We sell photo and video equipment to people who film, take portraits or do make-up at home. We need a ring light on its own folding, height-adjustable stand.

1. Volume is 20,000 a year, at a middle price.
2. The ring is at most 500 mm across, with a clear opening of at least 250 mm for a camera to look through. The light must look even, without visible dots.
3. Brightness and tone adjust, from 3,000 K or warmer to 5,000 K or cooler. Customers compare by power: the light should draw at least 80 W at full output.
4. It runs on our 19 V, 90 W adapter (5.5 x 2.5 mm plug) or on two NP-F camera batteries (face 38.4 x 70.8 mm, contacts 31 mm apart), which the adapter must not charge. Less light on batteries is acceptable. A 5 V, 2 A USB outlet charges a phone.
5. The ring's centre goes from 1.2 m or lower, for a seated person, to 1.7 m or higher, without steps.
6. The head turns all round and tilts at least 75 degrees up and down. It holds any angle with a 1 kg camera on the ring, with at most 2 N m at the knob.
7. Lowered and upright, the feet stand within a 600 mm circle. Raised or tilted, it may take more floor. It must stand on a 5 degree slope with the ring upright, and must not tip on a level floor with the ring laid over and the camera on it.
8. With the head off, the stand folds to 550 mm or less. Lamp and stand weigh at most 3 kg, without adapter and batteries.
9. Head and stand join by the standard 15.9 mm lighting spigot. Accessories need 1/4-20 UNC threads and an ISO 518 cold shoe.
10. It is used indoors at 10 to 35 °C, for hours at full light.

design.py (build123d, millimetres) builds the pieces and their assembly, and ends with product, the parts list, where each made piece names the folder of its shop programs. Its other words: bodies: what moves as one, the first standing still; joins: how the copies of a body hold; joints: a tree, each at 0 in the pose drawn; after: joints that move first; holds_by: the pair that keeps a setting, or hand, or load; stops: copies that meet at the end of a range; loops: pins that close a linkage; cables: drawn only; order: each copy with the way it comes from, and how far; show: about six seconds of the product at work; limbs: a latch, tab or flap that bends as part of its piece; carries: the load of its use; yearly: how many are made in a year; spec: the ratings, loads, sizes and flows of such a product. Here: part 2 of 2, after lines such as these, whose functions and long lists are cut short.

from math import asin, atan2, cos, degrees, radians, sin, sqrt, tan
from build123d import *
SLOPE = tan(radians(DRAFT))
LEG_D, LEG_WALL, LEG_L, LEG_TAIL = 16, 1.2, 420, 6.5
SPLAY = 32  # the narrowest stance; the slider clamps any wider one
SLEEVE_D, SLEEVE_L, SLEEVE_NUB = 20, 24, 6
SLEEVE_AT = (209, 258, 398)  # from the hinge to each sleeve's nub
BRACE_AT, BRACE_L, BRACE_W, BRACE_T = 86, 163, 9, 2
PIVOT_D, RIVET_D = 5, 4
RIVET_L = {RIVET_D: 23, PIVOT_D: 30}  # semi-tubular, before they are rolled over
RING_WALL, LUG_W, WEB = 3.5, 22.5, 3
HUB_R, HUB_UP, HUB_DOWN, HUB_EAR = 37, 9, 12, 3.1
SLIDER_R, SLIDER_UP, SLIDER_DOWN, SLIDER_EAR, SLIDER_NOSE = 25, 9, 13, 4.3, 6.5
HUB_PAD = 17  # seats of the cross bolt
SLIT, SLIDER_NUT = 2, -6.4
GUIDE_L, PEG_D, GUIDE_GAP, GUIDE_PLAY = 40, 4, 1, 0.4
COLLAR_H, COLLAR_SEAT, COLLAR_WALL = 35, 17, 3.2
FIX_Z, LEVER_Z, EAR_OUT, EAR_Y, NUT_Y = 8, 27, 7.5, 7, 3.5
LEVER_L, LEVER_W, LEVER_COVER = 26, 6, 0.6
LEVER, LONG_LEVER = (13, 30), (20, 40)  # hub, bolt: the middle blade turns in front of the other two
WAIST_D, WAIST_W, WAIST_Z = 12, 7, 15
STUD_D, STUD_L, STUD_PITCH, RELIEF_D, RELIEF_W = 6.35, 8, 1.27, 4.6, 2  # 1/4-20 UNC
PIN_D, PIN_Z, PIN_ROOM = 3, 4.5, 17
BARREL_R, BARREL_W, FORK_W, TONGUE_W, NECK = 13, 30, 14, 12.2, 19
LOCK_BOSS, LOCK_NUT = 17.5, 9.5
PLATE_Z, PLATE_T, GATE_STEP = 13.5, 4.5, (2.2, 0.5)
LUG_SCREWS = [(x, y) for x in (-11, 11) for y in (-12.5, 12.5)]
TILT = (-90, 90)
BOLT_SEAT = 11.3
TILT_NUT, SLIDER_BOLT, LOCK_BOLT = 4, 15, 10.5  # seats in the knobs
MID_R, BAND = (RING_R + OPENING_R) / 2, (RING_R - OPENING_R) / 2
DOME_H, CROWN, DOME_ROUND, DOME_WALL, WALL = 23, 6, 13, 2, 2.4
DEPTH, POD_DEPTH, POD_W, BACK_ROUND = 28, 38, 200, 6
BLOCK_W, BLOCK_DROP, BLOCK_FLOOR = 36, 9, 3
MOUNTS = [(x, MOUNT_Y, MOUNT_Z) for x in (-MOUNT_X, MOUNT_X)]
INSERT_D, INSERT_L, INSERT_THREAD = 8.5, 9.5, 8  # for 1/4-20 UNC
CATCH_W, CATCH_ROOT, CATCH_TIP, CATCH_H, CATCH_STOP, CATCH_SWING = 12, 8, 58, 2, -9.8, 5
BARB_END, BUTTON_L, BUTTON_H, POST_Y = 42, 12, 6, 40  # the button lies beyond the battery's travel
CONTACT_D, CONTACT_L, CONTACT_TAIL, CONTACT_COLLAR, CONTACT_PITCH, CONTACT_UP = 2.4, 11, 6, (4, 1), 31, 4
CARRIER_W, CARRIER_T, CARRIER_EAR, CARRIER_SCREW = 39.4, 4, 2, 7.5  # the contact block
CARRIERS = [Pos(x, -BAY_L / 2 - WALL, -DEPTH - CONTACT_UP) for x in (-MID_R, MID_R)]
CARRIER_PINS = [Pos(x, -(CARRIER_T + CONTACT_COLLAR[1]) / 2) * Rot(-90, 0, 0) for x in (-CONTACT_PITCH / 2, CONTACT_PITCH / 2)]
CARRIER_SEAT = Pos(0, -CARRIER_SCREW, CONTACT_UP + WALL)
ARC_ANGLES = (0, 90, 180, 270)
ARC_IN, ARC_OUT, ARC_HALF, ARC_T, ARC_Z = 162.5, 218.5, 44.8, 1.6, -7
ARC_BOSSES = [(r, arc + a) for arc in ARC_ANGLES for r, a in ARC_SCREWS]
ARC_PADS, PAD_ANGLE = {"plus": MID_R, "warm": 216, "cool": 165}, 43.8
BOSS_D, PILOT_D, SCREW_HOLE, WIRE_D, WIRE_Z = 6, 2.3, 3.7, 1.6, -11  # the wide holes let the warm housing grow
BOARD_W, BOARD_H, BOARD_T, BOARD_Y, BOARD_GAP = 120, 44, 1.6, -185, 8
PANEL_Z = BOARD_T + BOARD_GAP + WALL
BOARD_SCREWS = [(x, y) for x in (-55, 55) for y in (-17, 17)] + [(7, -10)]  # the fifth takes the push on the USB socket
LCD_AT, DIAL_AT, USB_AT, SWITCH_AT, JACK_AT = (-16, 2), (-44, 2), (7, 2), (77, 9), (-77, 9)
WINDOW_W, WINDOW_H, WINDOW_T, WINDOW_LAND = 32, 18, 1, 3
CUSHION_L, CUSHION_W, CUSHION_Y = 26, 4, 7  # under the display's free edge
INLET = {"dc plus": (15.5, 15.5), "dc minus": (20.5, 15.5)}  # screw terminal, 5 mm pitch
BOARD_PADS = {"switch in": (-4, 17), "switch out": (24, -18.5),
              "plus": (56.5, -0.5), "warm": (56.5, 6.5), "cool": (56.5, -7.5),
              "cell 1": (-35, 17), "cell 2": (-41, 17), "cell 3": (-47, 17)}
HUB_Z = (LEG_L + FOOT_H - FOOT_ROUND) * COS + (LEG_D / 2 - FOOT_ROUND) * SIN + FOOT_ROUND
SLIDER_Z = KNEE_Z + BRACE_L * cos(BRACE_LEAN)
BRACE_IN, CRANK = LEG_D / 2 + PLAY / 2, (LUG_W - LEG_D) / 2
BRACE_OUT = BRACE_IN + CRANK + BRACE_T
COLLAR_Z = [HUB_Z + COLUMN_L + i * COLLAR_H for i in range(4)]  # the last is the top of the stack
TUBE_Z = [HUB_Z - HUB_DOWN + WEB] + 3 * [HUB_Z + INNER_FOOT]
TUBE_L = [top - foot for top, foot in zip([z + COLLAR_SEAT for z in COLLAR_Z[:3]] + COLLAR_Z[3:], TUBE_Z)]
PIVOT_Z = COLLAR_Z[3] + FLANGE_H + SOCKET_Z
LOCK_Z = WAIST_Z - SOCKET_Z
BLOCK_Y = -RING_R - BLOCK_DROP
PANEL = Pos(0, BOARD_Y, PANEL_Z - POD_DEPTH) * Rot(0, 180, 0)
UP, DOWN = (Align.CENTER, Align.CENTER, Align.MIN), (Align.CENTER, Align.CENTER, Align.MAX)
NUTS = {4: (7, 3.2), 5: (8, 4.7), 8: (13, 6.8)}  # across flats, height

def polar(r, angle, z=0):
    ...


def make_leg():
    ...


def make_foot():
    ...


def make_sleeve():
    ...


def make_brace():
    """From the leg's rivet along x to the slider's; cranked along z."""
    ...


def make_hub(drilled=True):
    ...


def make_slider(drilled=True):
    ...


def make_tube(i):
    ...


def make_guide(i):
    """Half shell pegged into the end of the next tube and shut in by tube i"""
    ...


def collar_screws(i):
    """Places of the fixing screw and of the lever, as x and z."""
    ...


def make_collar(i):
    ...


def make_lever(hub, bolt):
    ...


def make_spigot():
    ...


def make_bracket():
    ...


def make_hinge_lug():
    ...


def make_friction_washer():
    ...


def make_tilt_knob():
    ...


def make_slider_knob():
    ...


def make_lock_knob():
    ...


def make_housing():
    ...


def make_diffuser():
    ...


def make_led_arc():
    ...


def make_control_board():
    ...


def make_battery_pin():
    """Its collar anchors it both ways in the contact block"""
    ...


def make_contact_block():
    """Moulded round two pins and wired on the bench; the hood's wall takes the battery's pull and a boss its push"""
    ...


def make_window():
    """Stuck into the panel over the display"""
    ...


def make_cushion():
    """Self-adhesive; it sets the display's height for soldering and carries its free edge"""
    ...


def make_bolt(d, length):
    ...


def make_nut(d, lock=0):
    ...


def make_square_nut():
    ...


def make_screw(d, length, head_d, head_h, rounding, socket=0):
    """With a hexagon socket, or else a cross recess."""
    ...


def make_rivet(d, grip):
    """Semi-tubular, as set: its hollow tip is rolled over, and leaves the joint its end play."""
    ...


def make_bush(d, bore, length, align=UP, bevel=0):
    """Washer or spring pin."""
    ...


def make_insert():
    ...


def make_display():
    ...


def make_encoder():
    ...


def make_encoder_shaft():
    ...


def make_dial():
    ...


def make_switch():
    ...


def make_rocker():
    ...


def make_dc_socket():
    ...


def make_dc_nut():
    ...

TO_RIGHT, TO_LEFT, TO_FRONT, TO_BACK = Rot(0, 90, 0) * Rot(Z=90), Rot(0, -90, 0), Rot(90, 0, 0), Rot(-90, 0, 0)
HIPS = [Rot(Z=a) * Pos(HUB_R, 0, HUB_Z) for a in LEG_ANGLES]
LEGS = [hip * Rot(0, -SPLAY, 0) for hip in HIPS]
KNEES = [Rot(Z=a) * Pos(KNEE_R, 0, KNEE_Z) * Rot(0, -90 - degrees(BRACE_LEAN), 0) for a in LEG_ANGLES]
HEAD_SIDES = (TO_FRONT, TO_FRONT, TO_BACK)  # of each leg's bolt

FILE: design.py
FIXES = [Pos(collar_screws(i)[0][0], 0, COLLAR_Z[i] + FIX_Z) for i in range(3)]
CLAMPS = [Pos(collar_screws(i)[1][0], 0, COLLAR_Z[i] + LEVER_Z) for i in range(3)]
LEVERS = [clamp * TO_FRONT * Pos(Z=EAR_Y) for clamp in CLAMPS]
SLIDER_SCREW = Pos(0, -SLIDER_R, SLIDER_Z) * TO_RIGHT

PIVOT = Pos(0, 0, PIVOT_Z)
LOCK = PIVOT * Pos(Z=LOCK_Z) * TO_LEFT
LOCK_HEAD = WAIST_D / 2 + 25
TILT_SEAT = PIVOT * TO_RIGHT * Pos(Z=BARREL_W / 2 + 1.6)
HEAD = PIVOT * Pos(0, -POD_DEPTH / 2, PLATE_Z + PLATE_T - BLOCK_Y) * TO_FRONT
BOARD = HEAD * PANEL
CONTACTS = [at * pin for at in CARRIERS for pin in CARRIER_PINS]
DIAL, SWITCH, JACK = BOARD * Pos(*DIAL_AT, BOARD_T), BOARD * Pos(*SWITCH_AT, PANEL_Z), BOARD * Pos(*JACK_AT, PANEL_Z)

if __name__ == "__main__":
    leg, foot, sleeve, brace, lever = make_leg(), make_foot(), make_sleeve(), make_brace(), make_lever(*LEVER)
    guides, friction_washer, square_nut = [make_guide(i) for i in range(3)], make_friction_washer(), make_square_nut()
    arc, battery_pin, contact_block, insert = make_led_arc(), make_battery_pin(), make_contact_block(), make_insert()
    nut_4, nut_5, lock_nut_5, bolt_30 = make_nut(4), make_nut(5), make_nut(5, lock=1.5), make_bolt(5, LEVER[1])
    leg_bolt, collar_screw = make_screw(5, 30, 9.5, 3.7, 2), make_screw(4, 12, 7, 4, 0.4, 3)
    lug_screw, tapping = make_screw(4, 12, 7.6, 2.2, 1.9, 2.5), make_screw(2.9, 9.5, 5.5, 2.4, 1)
    leg_rivet, slider_rivet = make_rivet(RIVET_D, 2 * (BRACE_IN + BRACE_T)), make_rivet(PIVOT_D, 2 * BRACE_OUT)
    assembly = Compound(children=[
        Pos(Z=TUBE_Z[0]) * make_tube(0),  # Outer tube-1
        Pos(Z=TUBE_Z[1]) * make_tube(1),  # Second tube-1
        Pos(Z=TUBE_Z[2]) * make_tube(2),  # Third tube-1
        Pos(Z=TUBE_Z[3]) * make_tube(3),  # Top tube-1
        *[Pos(Z=TUBE_Z[1] + GUIDE_L / 2) * Rot(Z=a) * guides[0] for a in (0, 180)],  # Large guide
        *[Pos(Z=TUBE_Z[2] + GUIDE_L / 2) * Rot(Z=a) * guides[1] for a in (0, 180)],  # Middle guide
        *[Pos(Z=TUBE_Z[3] + GUIDE_L / 2) * Rot(Z=a) * guides[2] for a in (0, 180)],  # Small guide
        Pos(Z=COLLAR_Z[0]) * make_collar(0),  # Large collar-1
        Pos(Z=COLLAR_Z[1]) * make_collar(1),  # Middle collar-1
        Pos(Z=COLLAR_Z[2]) * make_collar(2),  # Small collar-1
        *[at * TO_FRONT * Pos(Z=NUT_Y) * collar_screw for at in FIXES],  # Collar screw
        *[at * TO_BACK * Pos(Z=NUT_Y) * nut_4 for at in FIXES],  # Collar nut
        *[at * TO_BACK * Pos(Z=NUT_Y) * nut_5 for at in CLAMPS],  # Lever nut
        *[at * lever for at in LEVERS[::2]],  # Lever
        *[at * Pos(Z=LEVER[0] + LEVER_COVER) * bolt_30 for at in LEVERS[::2]],  # Lever bolt
        LEVERS[1] * make_lever(*LONG_LEVER),  # Long lever-1
        LEVERS[1] * Pos(Z=LONG_LEVER[0] + LEVER_COVER) * make_bolt(5, LONG_LEVER[1]),  # Long lever bolt-1
        Pos(Z=COLLAR_Z[3]) * make_spigot(),  # Spigot-1
        Pos(0, -8, COLLAR_Z[3] - PIN_Z) * TO_FRONT * make_bush(PIN_D, 1.8, 16, DOWN, 0.5),  # Spigot pin-1
        Pos(Z=HUB_Z) * make_hub(),  # Hub-1
        Pos(0, -HUB_PAD, HUB_Z) * TO_FRONT * make_screw(4, 40, 8, 3.1, 1.7),  # Hub screw-1
        Pos(0, HUB_PAD, HUB_Z) * TO_BACK * make_nut(4, lock=1.8),  # Hub nut-1
        Pos(Z=SLIDER_Z) * make_slider(),  # Slider-1
        SLIDER_SCREW * Pos(Z=SLIDER_NUT - NUTS[5][1]) * nut_5,  # Slider nut-1
        SLIDER_SCREW * Pos(Z=BRACE_OUT) * make_slider_knob(),  # Slider knob-1
        SLIDER_SCREW * Pos(Z=BRACE_OUT + SLIDER_BOLT) * make_bolt(5, 50),  # Slider bolt-1
        SLIDER_SCREW * Pos(Z=-BRACE_OUT - 0.6) * Rot(180, 0, 0) * lock_nut_5,  # Slider lock nut-1
        *[at * leg for at in LEGS],  # Leg
        *[at * Pos(Z=-LEG_L) * foot for at in LEGS],  # Foot
        *[at * Pos(Z=-s) * sleeve for at, s in zip(LEGS, SLEEVE_AT)],  # Sleeve

        *[at * side * Pos(Z=LUG_W / 2) * leg_bolt for at, side in zip(HIPS, HEAD_SIDES)],  # Leg bolt
        *[at * side * Rot(180, 0, 0) * Pos(Z=LUG_W / 2) * lock_nut_5 for at, side in zip(HIPS, HEAD_SIDES)],  # Leg nut
        *[at * side * Pos(Z=BRACE_IN) * brace for at in KNEES for side in (TO_FRONT, TO_BACK)],  # Brace
        *[at * TO_FRONT * Pos(Z=BRACE_IN + BRACE_T) * leg_rivet for at in KNEES],  # Leg rivet
        *[at * TO_FRONT * Pos(BRACE_L, 0, BRACE_OUT) * slider_rivet for at in KNEES[1:]],  # Slider rivet
        PIVOT * make_bracket(),  # Bracket-1
        LOCK * Pos(Z=LOCK_NUT) * nut_5,  # Lock nut-1
        LOCK * Pos(Z=LOCK_HEAD) * make_bolt(5, 25),  # Lock bolt-1
        LOCK * Pos(Z=LOCK_HEAD - LOCK_BOLT) * make_lock_knob(),  # Lock knob-1
        PIVOT * TO_RIGHT * Rot(180, 0, 0) * Pos(Z=BOLT_SEAT) * make_bolt(8, 45),  # Pivot bolt-1
        TILT_SEAT * Pos(Z=-1.6) * make_bush(16, 8.4, 1.6),  # Pivot washer-1
        TILT_SEAT * make_tilt_knob(),  # Tilt knob-1
        TILT_SEAT * Pos(Z=TILT_NUT) * make_nut(8),  # Tilt nut-1
        PIVOT * make_hinge_lug(),  # Hinge lug-1
        *[PIVOT * side * Pos(Z=TONGUE_W / 2) * friction_washer for side in (TO_LEFT, TO_RIGHT)],  # Friction washer
        *[PIVOT * Pos(x, y, PLATE_Z + (abs(x) - 2) * SLOPE) * Rot(180, 0, 0) * lug_screw for x, y in LUG_SCREWS],  # Lug screw
        *[PIVOT * Pos(x, y, PLATE_Z + PLATE_T + BLOCK_FLOOR - (y + 13) * SLOPE) * square_nut for x, y in LUG_SCREWS],  # Lug nut
        HEAD * make_housing(),  # Housing-1
        HEAD * make_diffuser(),  # Diffuser-1
        *[HEAD * Pos(at) * TO_BACK * insert for at in MOUNTS],  # Insert
        *[HEAD * at * contact_block for at in CARRIERS],  # Contact block
        *[HEAD * at * battery_pin for at in CONTACTS],  # Battery pin
        *[HEAD * Pos(Z=ARC_Z) * Rot(Z=a) * arc for a in ARC_ANGLES],  # LED arc
        *[HEAD * Pos(polar(r, a, ARC_Z + ARC_T)) * tapping for r, a in ARC_BOSSES],  # Board screw
        *[BOARD * Pos(x, y) * Rot(180, 0, 0) * tapping for x, y in BOARD_SCREWS],  # Board screw
        *[HEAD * at * CARRIER_SEAT * Pos(Z=CARRIER_EAR) * tapping for at in CARRIERS],  # Board screw
        BOARD * make_control_board(),  # Control board-1
        BOARD * Pos(*LCD_AT, BOARD_T) * make_display(),  # Display-1
        BOARD * Pos(*LCD_AT, BOARD_T) * Pos(0, CUSHION_Y) * make_cushion(),  # Cushion-1
        BOARD * Pos(*LCD_AT, PANEL_Z - WINDOW_T) * make_window(),  # Window-1
        DIAL * make_encoder(),  # Encoder-1
        DIAL * make_encoder_shaft(),  # Encoder shaft-1
        DIAL * Pos(Z=14) * make_dial(),  # Dial-1
        SWITCH * make_switch(),  # Switch-1
        SWITCH * Pos(Z=1) * Rot(0, -10, 0) * make_rocker(),  # Rocker-1
        JACK * make_dc_socket(),  # DC socket-1
        JACK * Pos(Z=-WALL) * make_dc_nut(),  # DC nut-1
    ])


# ---------------------------------------------------------------- product

def point(place, *at):
    return list((place * Pos(*at or (0, 0, 0))).position)


def way(place, *along):
    return list(Vector(point(place, *along)) - place.position)


def copies(name, *numbers):
    return [f"{name}-{n}" for n in numbers]


def ones(*names):
    return [f"{name}-1" for name in names]


def put(names, side=None, travel=0):
    return {"put": names} | ({"from": side, "travel": travel} if side else {})


def wire(colour, start, end, *between):
    """A soldered 0.5 mm2 wire inside the head, through points in the housing's coordinates; the terminal's two are screwed."""
    path = [Vector(p) for p in (start, *between, end)]
    heading = [(b - a).normalized() for a, b in zip(path[:1] + path, path[1:] + path[-1:])]
    return {"d": WIRE_D, "finish": f"{colour} plastic", "through": [["head", point(HEAD, *p), way(HEAD, *h)] for p, h in zip(path, heading)]}


def round_the_ring(colour, start, end, r):
    """A wire that rises straight from its ends, and runs at radius r between the ribs and the arcs."""
    rises = [[(p.X, p.Y, WIRE_Z)] * (p.Z < WIRE_Z) for p in (Vector(start), Vector(end))]
    a, b = (degrees(atan2(p[0], -p[1])) - 90 for p in (tuple(start), tuple(end)))
    steps = int(abs(b - a) / 8) + 2
    return wire(colour, start, end, *rises[0], *[polar(r, a + (b - a) * k / steps, WIRE_Z) for k in range(1, steps)], *rises[1])


PADS = {name: Vector(point(PANEL, *at, z)) for pads, z in ((BOARD_PADS, 0), (INLET, -5)) for name, at in pads.items()}
CHANNELS = (("plus", "red"), ("warm", "yellow"), ("cool", "white"))
JOINT_HALF = 45 - PAD_ANGLE
TAGS = [("red", "dc plus", JACK_AT, (0, 0, -18.5)), ("black", "dc minus", JACK_AT, (0, -4, -18.5)),
        ("red", "switch in", SWITCH_AT, (0, 0, -20)), ("red", "switch out", SWITCH_AT, (7, 0, -20))]
# The batteries are in series; their minus returns through the socket's third tag, which a plug parts
CELL_ENDS = [PADS[f"cell {k}"] for k in (1, 2, 3)] + [Vector(point(PANEL * Pos(*JACK_AT, PANEL_Z), 0, 4, -18.5))]
WIRES = [
    *[round_the_ring(colour, PADS[net], polar(ARC_PADS[net], 225 + s * JOINT_HALF, ARC_Z), r + s)
      for (net, colour), r in zip(CHANNELS, (198, 208, 170)) for s in (-1, 1)],
    *[wire(colour, *[polar(ARC_PADS[net], joint + s * JOINT_HALF, ARC_Z) for s in (-1, 1)], polar(ARC_PADS[net], joint, WIRE_Z))
      for net, colour in CHANNELS for joint in (135, 315)],
    *[wire(colour, tag := Vector(point(PANEL * Pos(*at, PANEL_Z), *end)), PADS[pad], (tag.X, tag.Y, WIRE_Z), (PADS[pad].X, PADS[pad].Y, WIRE_Z))
      for colour, pad, at, end in TAGS],
    *[round_the_ring(colour, end, point(at, 0, 0, 0.5 - CONTACT_TAIL), r)
      for end, at, colour, r in zip(CELL_ENDS, CONTACTS, ("red", "black") * 2, (190, 187, 187, 190))],
]

NYLON, ALLOY = ("PA6-GF30", "black plastic"), ("aluminium 6063-T6", "black anodised")

MADE = {
    **dict.fromkeys(["Outer tube", "Second tube", "Third tube", "Top tube"], ALLOY),
    **dict.fromkeys(["Large guide", "Middle guide", "Small guide"], ("PA6", "black plastic")),
    **dict.fromkeys(["Large collar", "Middle collar", "Small collar", "Lever", "Long lever", "Hub", "Slider", "Slider knob",
                     "Bracket", "Hinge lug", "Lock knob", "Tilt knob"], NYLON),
    **dict.fromkeys(["Foot", "Sleeve"], ("rubber", "black rubber")),
    "Friction washer": ("rubber NBR", "black rubber"),
    "Leg": ("mild steel S235", "gloss black paint"), "Brace": ("structural steel S355", "black paint"),
    "Spigot": ("aluminium 6061-T6", "black anodised"),
    "Housing": ("PC-ABS V0", "white plastic"), "Diffuser": ("PC", "opal white plastic"),
    "LED arc": ("FR4", "white"), "Control board": ("FR4", "green"), "Battery pin": ("brass C260", "nickel"),
    "Contact block": ("PBT-GF30 V0", "black plastic"), "Window": ("PC", "clear"), "Cushion": ("foam", "black foam"),
}
STANDARD = {
    "Collar screw": "ISO4762 M4x12", "Collar nut": "ISO4032 M4", "Lever nut": "ISO4032 M5",
    "Lever bolt": f"ISO4017 M5x{LEVER[1]}", "Long lever bolt": f"ISO4017 M5x{LONG_LEVER[1]}",
    "Hub screw": "ISO7045 M4x40", "Hub nut": "ISO10511 M4", "Slider nut": "ISO4032 M5", "Slider bolt": "ISO4017 M5x50",
    "Slider lock nut": "ISO7040 M5", "Leg bolt": "ISO7045 M5x30", "Leg nut": "ISO7040 M5",
    "Lock nut": "ISO4032 M5", "Lock bolt": "ISO4017 M5x25", "Pivot bolt": "ISO4017 M8x45", "Pivot washer": "ISO7089 M8",
    "Tilt nut": "ISO4032 M8", "Lug screw": "ISO7380 M4x12", "Board screw": "TAPPING 2.9x9.5",
}
ENCODER = "EC11 encoder with push switch and 6 mm D shaft, 5 V"
ROCKER = "snap-in rocker switch KCD1, 21 x 15, 10 A"
SOCKET = "DC barrel socket 5.5 x 2.5 with switch tag, M12 panel nut, 24 V 5 A"
UNITS = {  # name as sold, material, finish, grams
    "Spigot pin": ("slotted spring pin ISO 8752 3 x 16", "spring steel", "blackened steel", 0.5),
    "Leg rivet": (f"semi-tubular rivet {RIVET_D} x {RIVET_L[RIVET_D]}, oval head, steel", "zinc steel", "zinc steel", 2.3),
    "Slider rivet": (f"semi-tubular rivet {PIVOT_D} x {RIVET_L[PIVOT_D]}, oval head, steel", "zinc steel", "zinc steel", 4.8),
    "Lug nut": ("square nut DIN 557 M4", "zinc steel", "zinc steel", 0.9),
    "Insert": ("blind moulding-in insert 1/4-20 x 9.5, knurled", "brass", "brass", 2.4),
    "Display": ("three-digit LCD glass 30 x 18, 10 pins, 3 V", "glass", "grey glass", 4),
    "Encoder": (ENCODER, "zinc steel", "zinc steel", 4.5), "Encoder shaft": (ENCODER, "aluminium", "aluminium", 1.4),
    "Dial": ("control knob for shaft 6 mm D, 20 x 16, white", "abs", "white plastic", 3),
    "Switch": (ROCKER, "pa66", "black plastic", 2.8), "Rocker": (ROCKER, "pa66", "black plastic", 0.9),
    "DC socket": (SOCKET, "pa6", "black plastic", 2.6), "DC nut": (SOCKET, "brass", "nickel", 2),
}
PIECES = {
    **{n: {"folder": n.lower().replace(" ", "_"), "material": m, "finish": f} for n, (m, f) in MADE.items()},
    **{n: {"bought": size} for n, size in STANDARD.items()},
    **{n: dict(zip(("bought", "material", "finish", "grams"), unit)) for n, unit in UNITS.items()},
}
PIECES["Lug screw"]["finish"] = PIECES["Leg nut"]["finish"] = PIECES["Slider lock nut"]["finish"] = "blackened steel"
PIECES["Leg rivet"]["set"] = PIECES["Slider rivet"]["set"] = True
for name, male, d, pitch, end in (("Insert", False, STUD_D, STUD_PITCH, -INSERT_THREAD), ("Lug nut", False, 4, 0.7, NUTS[4][1]),
                                  ("DC socket", True, 12, 1, -14), ("DC nut", False, 12, 1, -4.3)):
    PIECES[name]["threads"] = [{"male": male, "d": d, "pitch": pitch, "from": [0, 0, 0], "to": [0, 0, end]}]

TUBE, COLLAR = ones("Outer tube", "Second tube", "Third tube", "Top tube"), ones("Large collar", "Middle collar", "Small collar")
GUIDES = [copies(f"{size} guide", 1, 2) for size in ("Large", "Middle", "Small")]
HANDLES = [["Lever-1", "Lever bolt-1"], ones("Long lever", "Long lever bolt"), ["Lever-2", "Lever bolt-2"]]
SECTIONS = ("base", "second section", "third section", "top section")
TRAVEL = [z + COLLAR_SEAT - TUBE_Z[1] - GUIDE_L for z in COLLAR_Z[:3]]
FOLD = 180 - SPLAY - degrees(asin((SLIDER_R + SLIDER_NOSE + LEG_D / 2 - HUB_R - 0.14) / (BRACE_AT + BRACE_L - SLIDER_DOWN)))
LEFT, RIGHT, FRONT, BACK, ABOVE, BELOW = [-1, 0, 0], [1, 0, 0], [0, -1, 0], [0, 1, 0], [0, 0, 1], [0, 0, -1]
THREE = (1, 2, 3)


def hinge(name, on, moves, place, axis, **more):
    return {"name": name, "type": "hinge", "on": on, "moves": moves, "at": point(place), "axis": way(place, *axis), **more}


def knob(name, on, place, pitch, turns=11, comes_out=True):
    """A clamp screw, tight at 0; half a turn frees its grip."""
    return hinge(name, on, name, place, ABOVE, type="screw", pitch=pitch, range=[0, 360 * turns], comes_out=comes_out)


def collar_parts(n):
    return [COLLAR[n - 1], f"Collar screw-{n}", f"Collar nut-{n}", f"Lever nut-{n}"]


product = {
    "name": "LED ring light on a telescopic stand",
    "yearly": 20000,
    "pieces": PIECES,
    "bodies": {
        "base": [TUBE[0], *collar_parts(1)],
        "second section": [TUBE[1], *GUIDES[0], *collar_parts(2)],
        "third section": [TUBE[2], *GUIDES[1], *collar_parts(3)],
        "top section": [TUBE[3], *GUIDES[2], *ones("Spigot", "Spigot pin")],
        **{f"lever {n}": HANDLES[n - 1] for n in THREE},
        "slider": ones("Slider", "Slider nut"),
        "slider knob": ones("Slider knob", "Slider bolt", "Slider lock nut"),
        **{f"leg {n}": [f"Leg-{n}", f"Foot-{n}", f"Sleeve-{n}"] for n in THREE},
        **{f"braces {n}": copies("Brace", 2 * n - 1, 2 * n) + [f"Leg rivet-{n}"] + [f"Slider rivet-{n - 1}"] * (n > 1) for n in THREE},
        # The pivot washer lies loose on its bolt, and the rubber washers may slip on either face
        "bracket": ones("Bracket", "Lock nut", "Pivot bolt", "Pivot washer"),
        "lock knob": ones("Lock knob", "Lock bolt"),
        "tilt knob": ones("Tilt knob", "Tilt nut"),
        "head": ones("Housing", "Diffuser", "Hinge lug", "Control board", "Display", "Cushion", "Window", "Encoder", "Switch", "DC socket", "DC nut")
        + [c for name in ("Lug screw", "Lug nut", "Battery pin", "LED arc") for c in copies(name, 1, 2, 3, 4)]
        + [c for name in ("Insert", "Friction washer", "Contact block") for c in copies(name, 1, 2)] + copies("Board screw", *range(1, 20)),
        "dial": ones("Dial", "Encoder shaft"),
        "rocker": ["Rocker-1"],
    },
    "joins": [
        *[[COLLAR[n - 1], TUBE[n - 1], "clamp"] for n in THREE],
        *[[f"{nut}-{n}", COLLAR[n - 1], "press"] for n in THREE for nut in ("Collar nut", "Lever nut")],
        *[[*handle, "overmould"] for handle in HANDLES],
        *[[f"{rubber}-{n}", f"Leg-{n}", "press"] for n in THREE for rubber in ("Foot", "Sleeve")],
        *[[*ones(a, b), "overmould"] for a, b in (("Slider knob", "Slider bolt"), ("Lock knob", "Lock bolt"), ("Bracket", "Lock nut"))],
        # The spring pin and the dial grip by their own spring, and are drawn at the size of hole and shaft
        *[[*ones(a, b), "press"] for a, b in (("Spigot pin", "Top tube"), ("Spigot pin", "Spigot"), ("Slider nut", "Slider"),
                                              ("Tilt nut", "Tilt knob"), ("Pivot bolt", "Bracket"), ("Dial", "Encoder shaft"))],
        *[["Housing-1", c, "overmould"] for c in copies("Insert", 1, 2)],
        *[[f"Contact block-{n}", c, "overmould"] for n in (1, 2) for c in copies("Battery pin", 2 * n - 1, 2 * n)],
        ["Window-1", "Housing-1", "glue"], ["Cushion-1", "Control board-1", "glue"],
        *[[c, "Housing-1", "snap"] for c in ones("Diffuser", "Switch")],
        *[[c, "Control board-1", "solder"] for c in ones("Display", "Encoder")],
    ],
    "joints": [
        # Collars and slider are drawn with their play; the last turn and a half of each screw closes the slit onto the tube
        *[knob(f"lever {n}", SECTIONS[n - 1], LEVERS[n - 1], 0.8, turns=15 if n == 2 else 11) for n in THREE],
        # The round tubes, once freed, also turn in each other
        *[{"name": f"lift {n}", "type": "slide", "on": SECTIONS[n - 1], "moves": SECTIONS[n], "at": [0, 0, COLLAR_Z[n - 1]], "axis": ABOVE,
           "range": [0, TRAVEL[n - 1]], "after": {f"lever {n}": 180}, "holds_by": [COLLAR[n - 1], TUBE[n]]} for n in THREE],
        {"name": "slider", "type": "slide", "on": "base", "moves": "slider", "at": [0, 0, SLIDER_Z], "axis": ABOVE,
         "after": {"slider knob": 180}, "holds_by": ["Slider-1", TUBE[0]]},
        knob("slider knob", "slider", SLIDER_SCREW, 0.8, turns=0.75, comes_out=False),
        hinge("fold", "base", "leg 1", HIPS[0], FRONT, range=[0, FOLD], after={"slider knob": 180}, lifted=True, holds_by=["Slider-1", TUBE[0]]),
        # Slider, hips and knees follow the fold through the loops
        *[hinge(f"hip {n}", "base", f"leg {n}", HIPS[n - 1], FRONT) for n in (2, 3)],
        *[hinge(f"knee {n}", f"leg {n}", f"braces {n}", KNEES[n - 1], FRONT) for n in THREE],
        knob("lock knob", "bracket", LOCK, 0.8),
        # With the lock knob three turns out of the spigot's waist, the head also lifts off
        hinge("pan", "top section", "bracket", PIVOT, ABOVE, after={"lock knob": 180}, holds_by=ones("Lock bolt", "Spigot")),
        knob("tilt knob", "bracket", TILT_SEAT, 1.25),
        hinge("tilt", "bracket", "head", PIVOT, RIGHT, range=list(TILT), after={"tilt knob": 180}, holds_by=ones("Friction washer", "Bracket")),
        hinge("dial", "head", "dial", DIAL, BELOW),  # a push of 0.5 changes from brightness to tone
        hinge("power", "head", "rocker", SWITCH * Pos(Z=1), BACK, range=[0, 20]),
    ],
    "loops": [{"between": [f"braces {n}", "slider knob" if n == 1 else "slider"], "at": point(KNEES[n - 1], BRACE_L, 0, 0), "axis": way(KNEES[n - 1], *BACK)} for n in THREE],
    "stops": [
        *[{"joint": f"lift {n}", "at": 0, "between": [(COLLAR + ["Spigot-1"])[n], COLLAR[n - 1]]} for n in THREE],
        *[{"joint": f"lift {n}", "at": TRAVEL[n - 1], "between": [GUIDES[n - 1][0], COLLAR[n - 1]]} for n in THREE],
        {"joint": "slider knob", "at": 270, "between": ["Slider lock nut-1", "Brace-1"]},
        {"joint": "fold", "at": 0, "between": ["Leg-1", "Hub-1"]},
        {"joint": "fold", "at": FOLD, "between": ["Leg-2", "Slider-1"]},
        *[{"joint": "tilt", "at": end, "between": ones("Hinge lug", "Bracket")} for end in TILT],
        *[{"joint": f"battery catch {n}", "at": CATCH_SWING, "between": [f"battery catch {n}", f"LED arc-{arc}"]} for n, arc in ((1, 3), (2, 1))],
    ],
    "limbs": [{"name": f"battery catch {n}", "of": "Housing-1", "at": point(HEAD, x, CATCH_ROOT, WALL / 2 - DEPTH), "axis": RIGHT, "range": [0, CATCH_SWING],
               "box": [[x - CATCH_W / 2 - 0.5, CATCH_ROOT, -DEPTH - BUTTON_H - 1], [x + CATCH_W / 2 + 0.5, CATCH_TIP + 0.5, CATCH_STOP + 1]]}
              for n, x in ((1, -MID_R), (2, MID_R))],
    "cables": WIRES,
    # Bolts, nut, pins and inserts that are moulded in come off the press with their piece, though listed as steps
    # Each rivet goes in with one head and is then set, and the wires go in before the arcs are screwed down
    "order": [
        put([TUBE[0]]), put(["Slider-1"], BELOW, 120), put(["Slider nut-1"], LEFT, 10), put(["Hub-1"], BELOW, 25),
        put(["Hub screw-1"], FRONT, 45), put(["Hub nut-1"], BACK, 12),
        *[step for n, leg_at, side in zip(THREE, LEGS, HEAD_SIDES) for step in (
            put([f"Leg-{n}"], way(leg_at, *RIGHT), 30), put([f"Leg bolt-{n}"], way(leg_at * side, *ABOVE), 35),
            put([f"Leg nut-{n}"], way(leg_at * side, *BELOW), 12),
            put([f"Sleeve-{n}"], way(leg_at, *BELOW), LEG_L + SLEEVE_L - SLEEVE_AT[n - 1]), put([f"Foot-{n}"], way(leg_at, *BELOW), 20),
            put([f"Brace-{2 * n - 1}"], way(leg_at, *FRONT), 8), put([f"Brace-{2 * n}"], way(leg_at, *BACK), 8),
            put([f"Leg rivet-{n}"] + [f"Slider rivet-{n - 1}"] * (n > 1), way(leg_at, *FRONT), 32))],
        {"group": "slider knob", "steps": [put(["Slider bolt-1"]), put(["Slider knob-1"], RIGHT, 20)]},
        put(["@slider knob"], RIGHT, 40), put(["Slider lock nut-1"], LEFT, 10),

        *[step for n in THREE for step in (
            {"group": f"tube {n}", "steps": [put([TUBE[n]]), *[put(["Spigot-1"], ABOVE, 25), put(["Spigot pin-1"], FRONT, 20)] * (n == 3),
                                             put([COLLAR[n - 1]], BELOW, TUBE_L[n] + 5),
                                             put(GUIDES[n - 1][:1], BACK, 15), put(GUIDES[n - 1][1:], FRONT, 15)]},
            put([f"@tube {n}"], ABOVE, TUBE_L[n]),
            put([f"Collar nut-{n}", f"Lever nut-{n}"], BACK, 15), put([f"Collar screw-{n}"], FRONT, 25),
            {"group": f"lever {n}", "steps": [put(HANDLES[n - 1][1:]), put(HANDLES[n - 1][:1], FRONT, 30)]},
            put([f"@lever {n}"], FRONT, 30))],
        {"group": "bracket", "steps": [put(["Lock nut-1"]), put(["Bracket-1"], RIGHT, 20)]},
        put(["@bracket"], ABOVE, 40),
        {"group": "lock knob", "steps": [put(["Lock bolt-1"]), put(["Lock knob-1"], LEFT, 20)]},
        put(["@lock knob"], LEFT, 20),
        {"group": "head", "steps": [
            put(["Housing-1"]), put(copies("Insert", 1, 2), ABOVE, 12),
            *[step for n in (1, 2) for step in (
                {"group": f"contacts {n}", "steps": [put([f"Contact block-{n}"]), put(copies("Battery pin", 2 * n - 1, 2 * n), ABOVE, 10)]},
                put([f"@contacts {n}"], FRONT, 45), put([f"Board screw-{17 + n}"], FRONT, 45))],
            put(copies("Lug nut", 1, 3), BACK, 40), put(copies("Lug nut", 2, 4), BACK, 15),
            put(["Hinge lug-1"], BELOW, 10), put(copies("Lug screw", 1, 2, 3, 4), BELOW, 30),
            put(ones("Switch", "Rocker"), BACK, 25), put(["DC socket-1"], BACK, 22), put(["DC nut-1"], FRONT, 45),
            {"group": "controls", "steps": [put(["Control board-1"]), put(["Cushion-1"], BACK, 10), put(["Display-1"], BACK, 10),
                                            put(ones("Encoder", "Encoder shaft"), BACK, 10)]},
            put(["@controls"], FRONT, 65), put(copies("Board screw", *range(13, 18)), FRONT, 45),
            put(copies("LED arc", 1, 2, 3, 4), FRONT, 20), put(copies("Board screw", *range(1, 13)), FRONT, 25),
            put(["Diffuser-1"], FRONT, 10), put(["Window-1"], BACK, 5), put(["Dial-1"], BACK, 16),
            put(["Friction washer-1"], LEFT, 12), put(["Friction washer-2"], RIGHT, 12)]},
        put(["@head"], ABOVE, 35), put(["Pivot bolt-1"], LEFT, 50), put(["Pivot washer-1"], RIGHT, 22),
        {"group": "tilt knob", "steps": [put(["Tilt knob-1"]), put(["Tilt nut-1"], RIGHT, 26)]},
        put(["@tilt knob"], RIGHT, 20),
    ],
    "show": [
        {"move": {"power": 20, "dial": 180}, "seconds": 0.5}, {"light": True, "seconds": 0.6},
        {"move": {"lever 1": 180, "lever 2": 180, "tilt knob": 180, "lock knob": 180}, "seconds": 0.7},
        {"move": {"lift 1": 180, "lift 2": 160}, "seconds": 1.4},
        {"move": {"lever 1": 0, "lever 2": 0, "tilt": 30}, "seconds": 1.2},
        {"move": {"pan": 45}, "seconds": 1}, {"move": {"tilt knob": 0, "lock knob": 0}, "seconds": 0.6},
    ],
    "carries": [{"on": ["Housing-1"], "newtons": 10}],  # a camera on the shoe
    # The 19 V 90 W adapter, the two NP-F packs with their own protection and the remote are separate units and left out
    "spec": {"volts": 19, "watts": 85, "size": [None, None, 1300], "loads": [{"joint": "tilt", "newton_metres": 7}],
             "mates": [["Insert-1", "1/4-20"], ["Spigot-1", "1/4-20"]]},
}
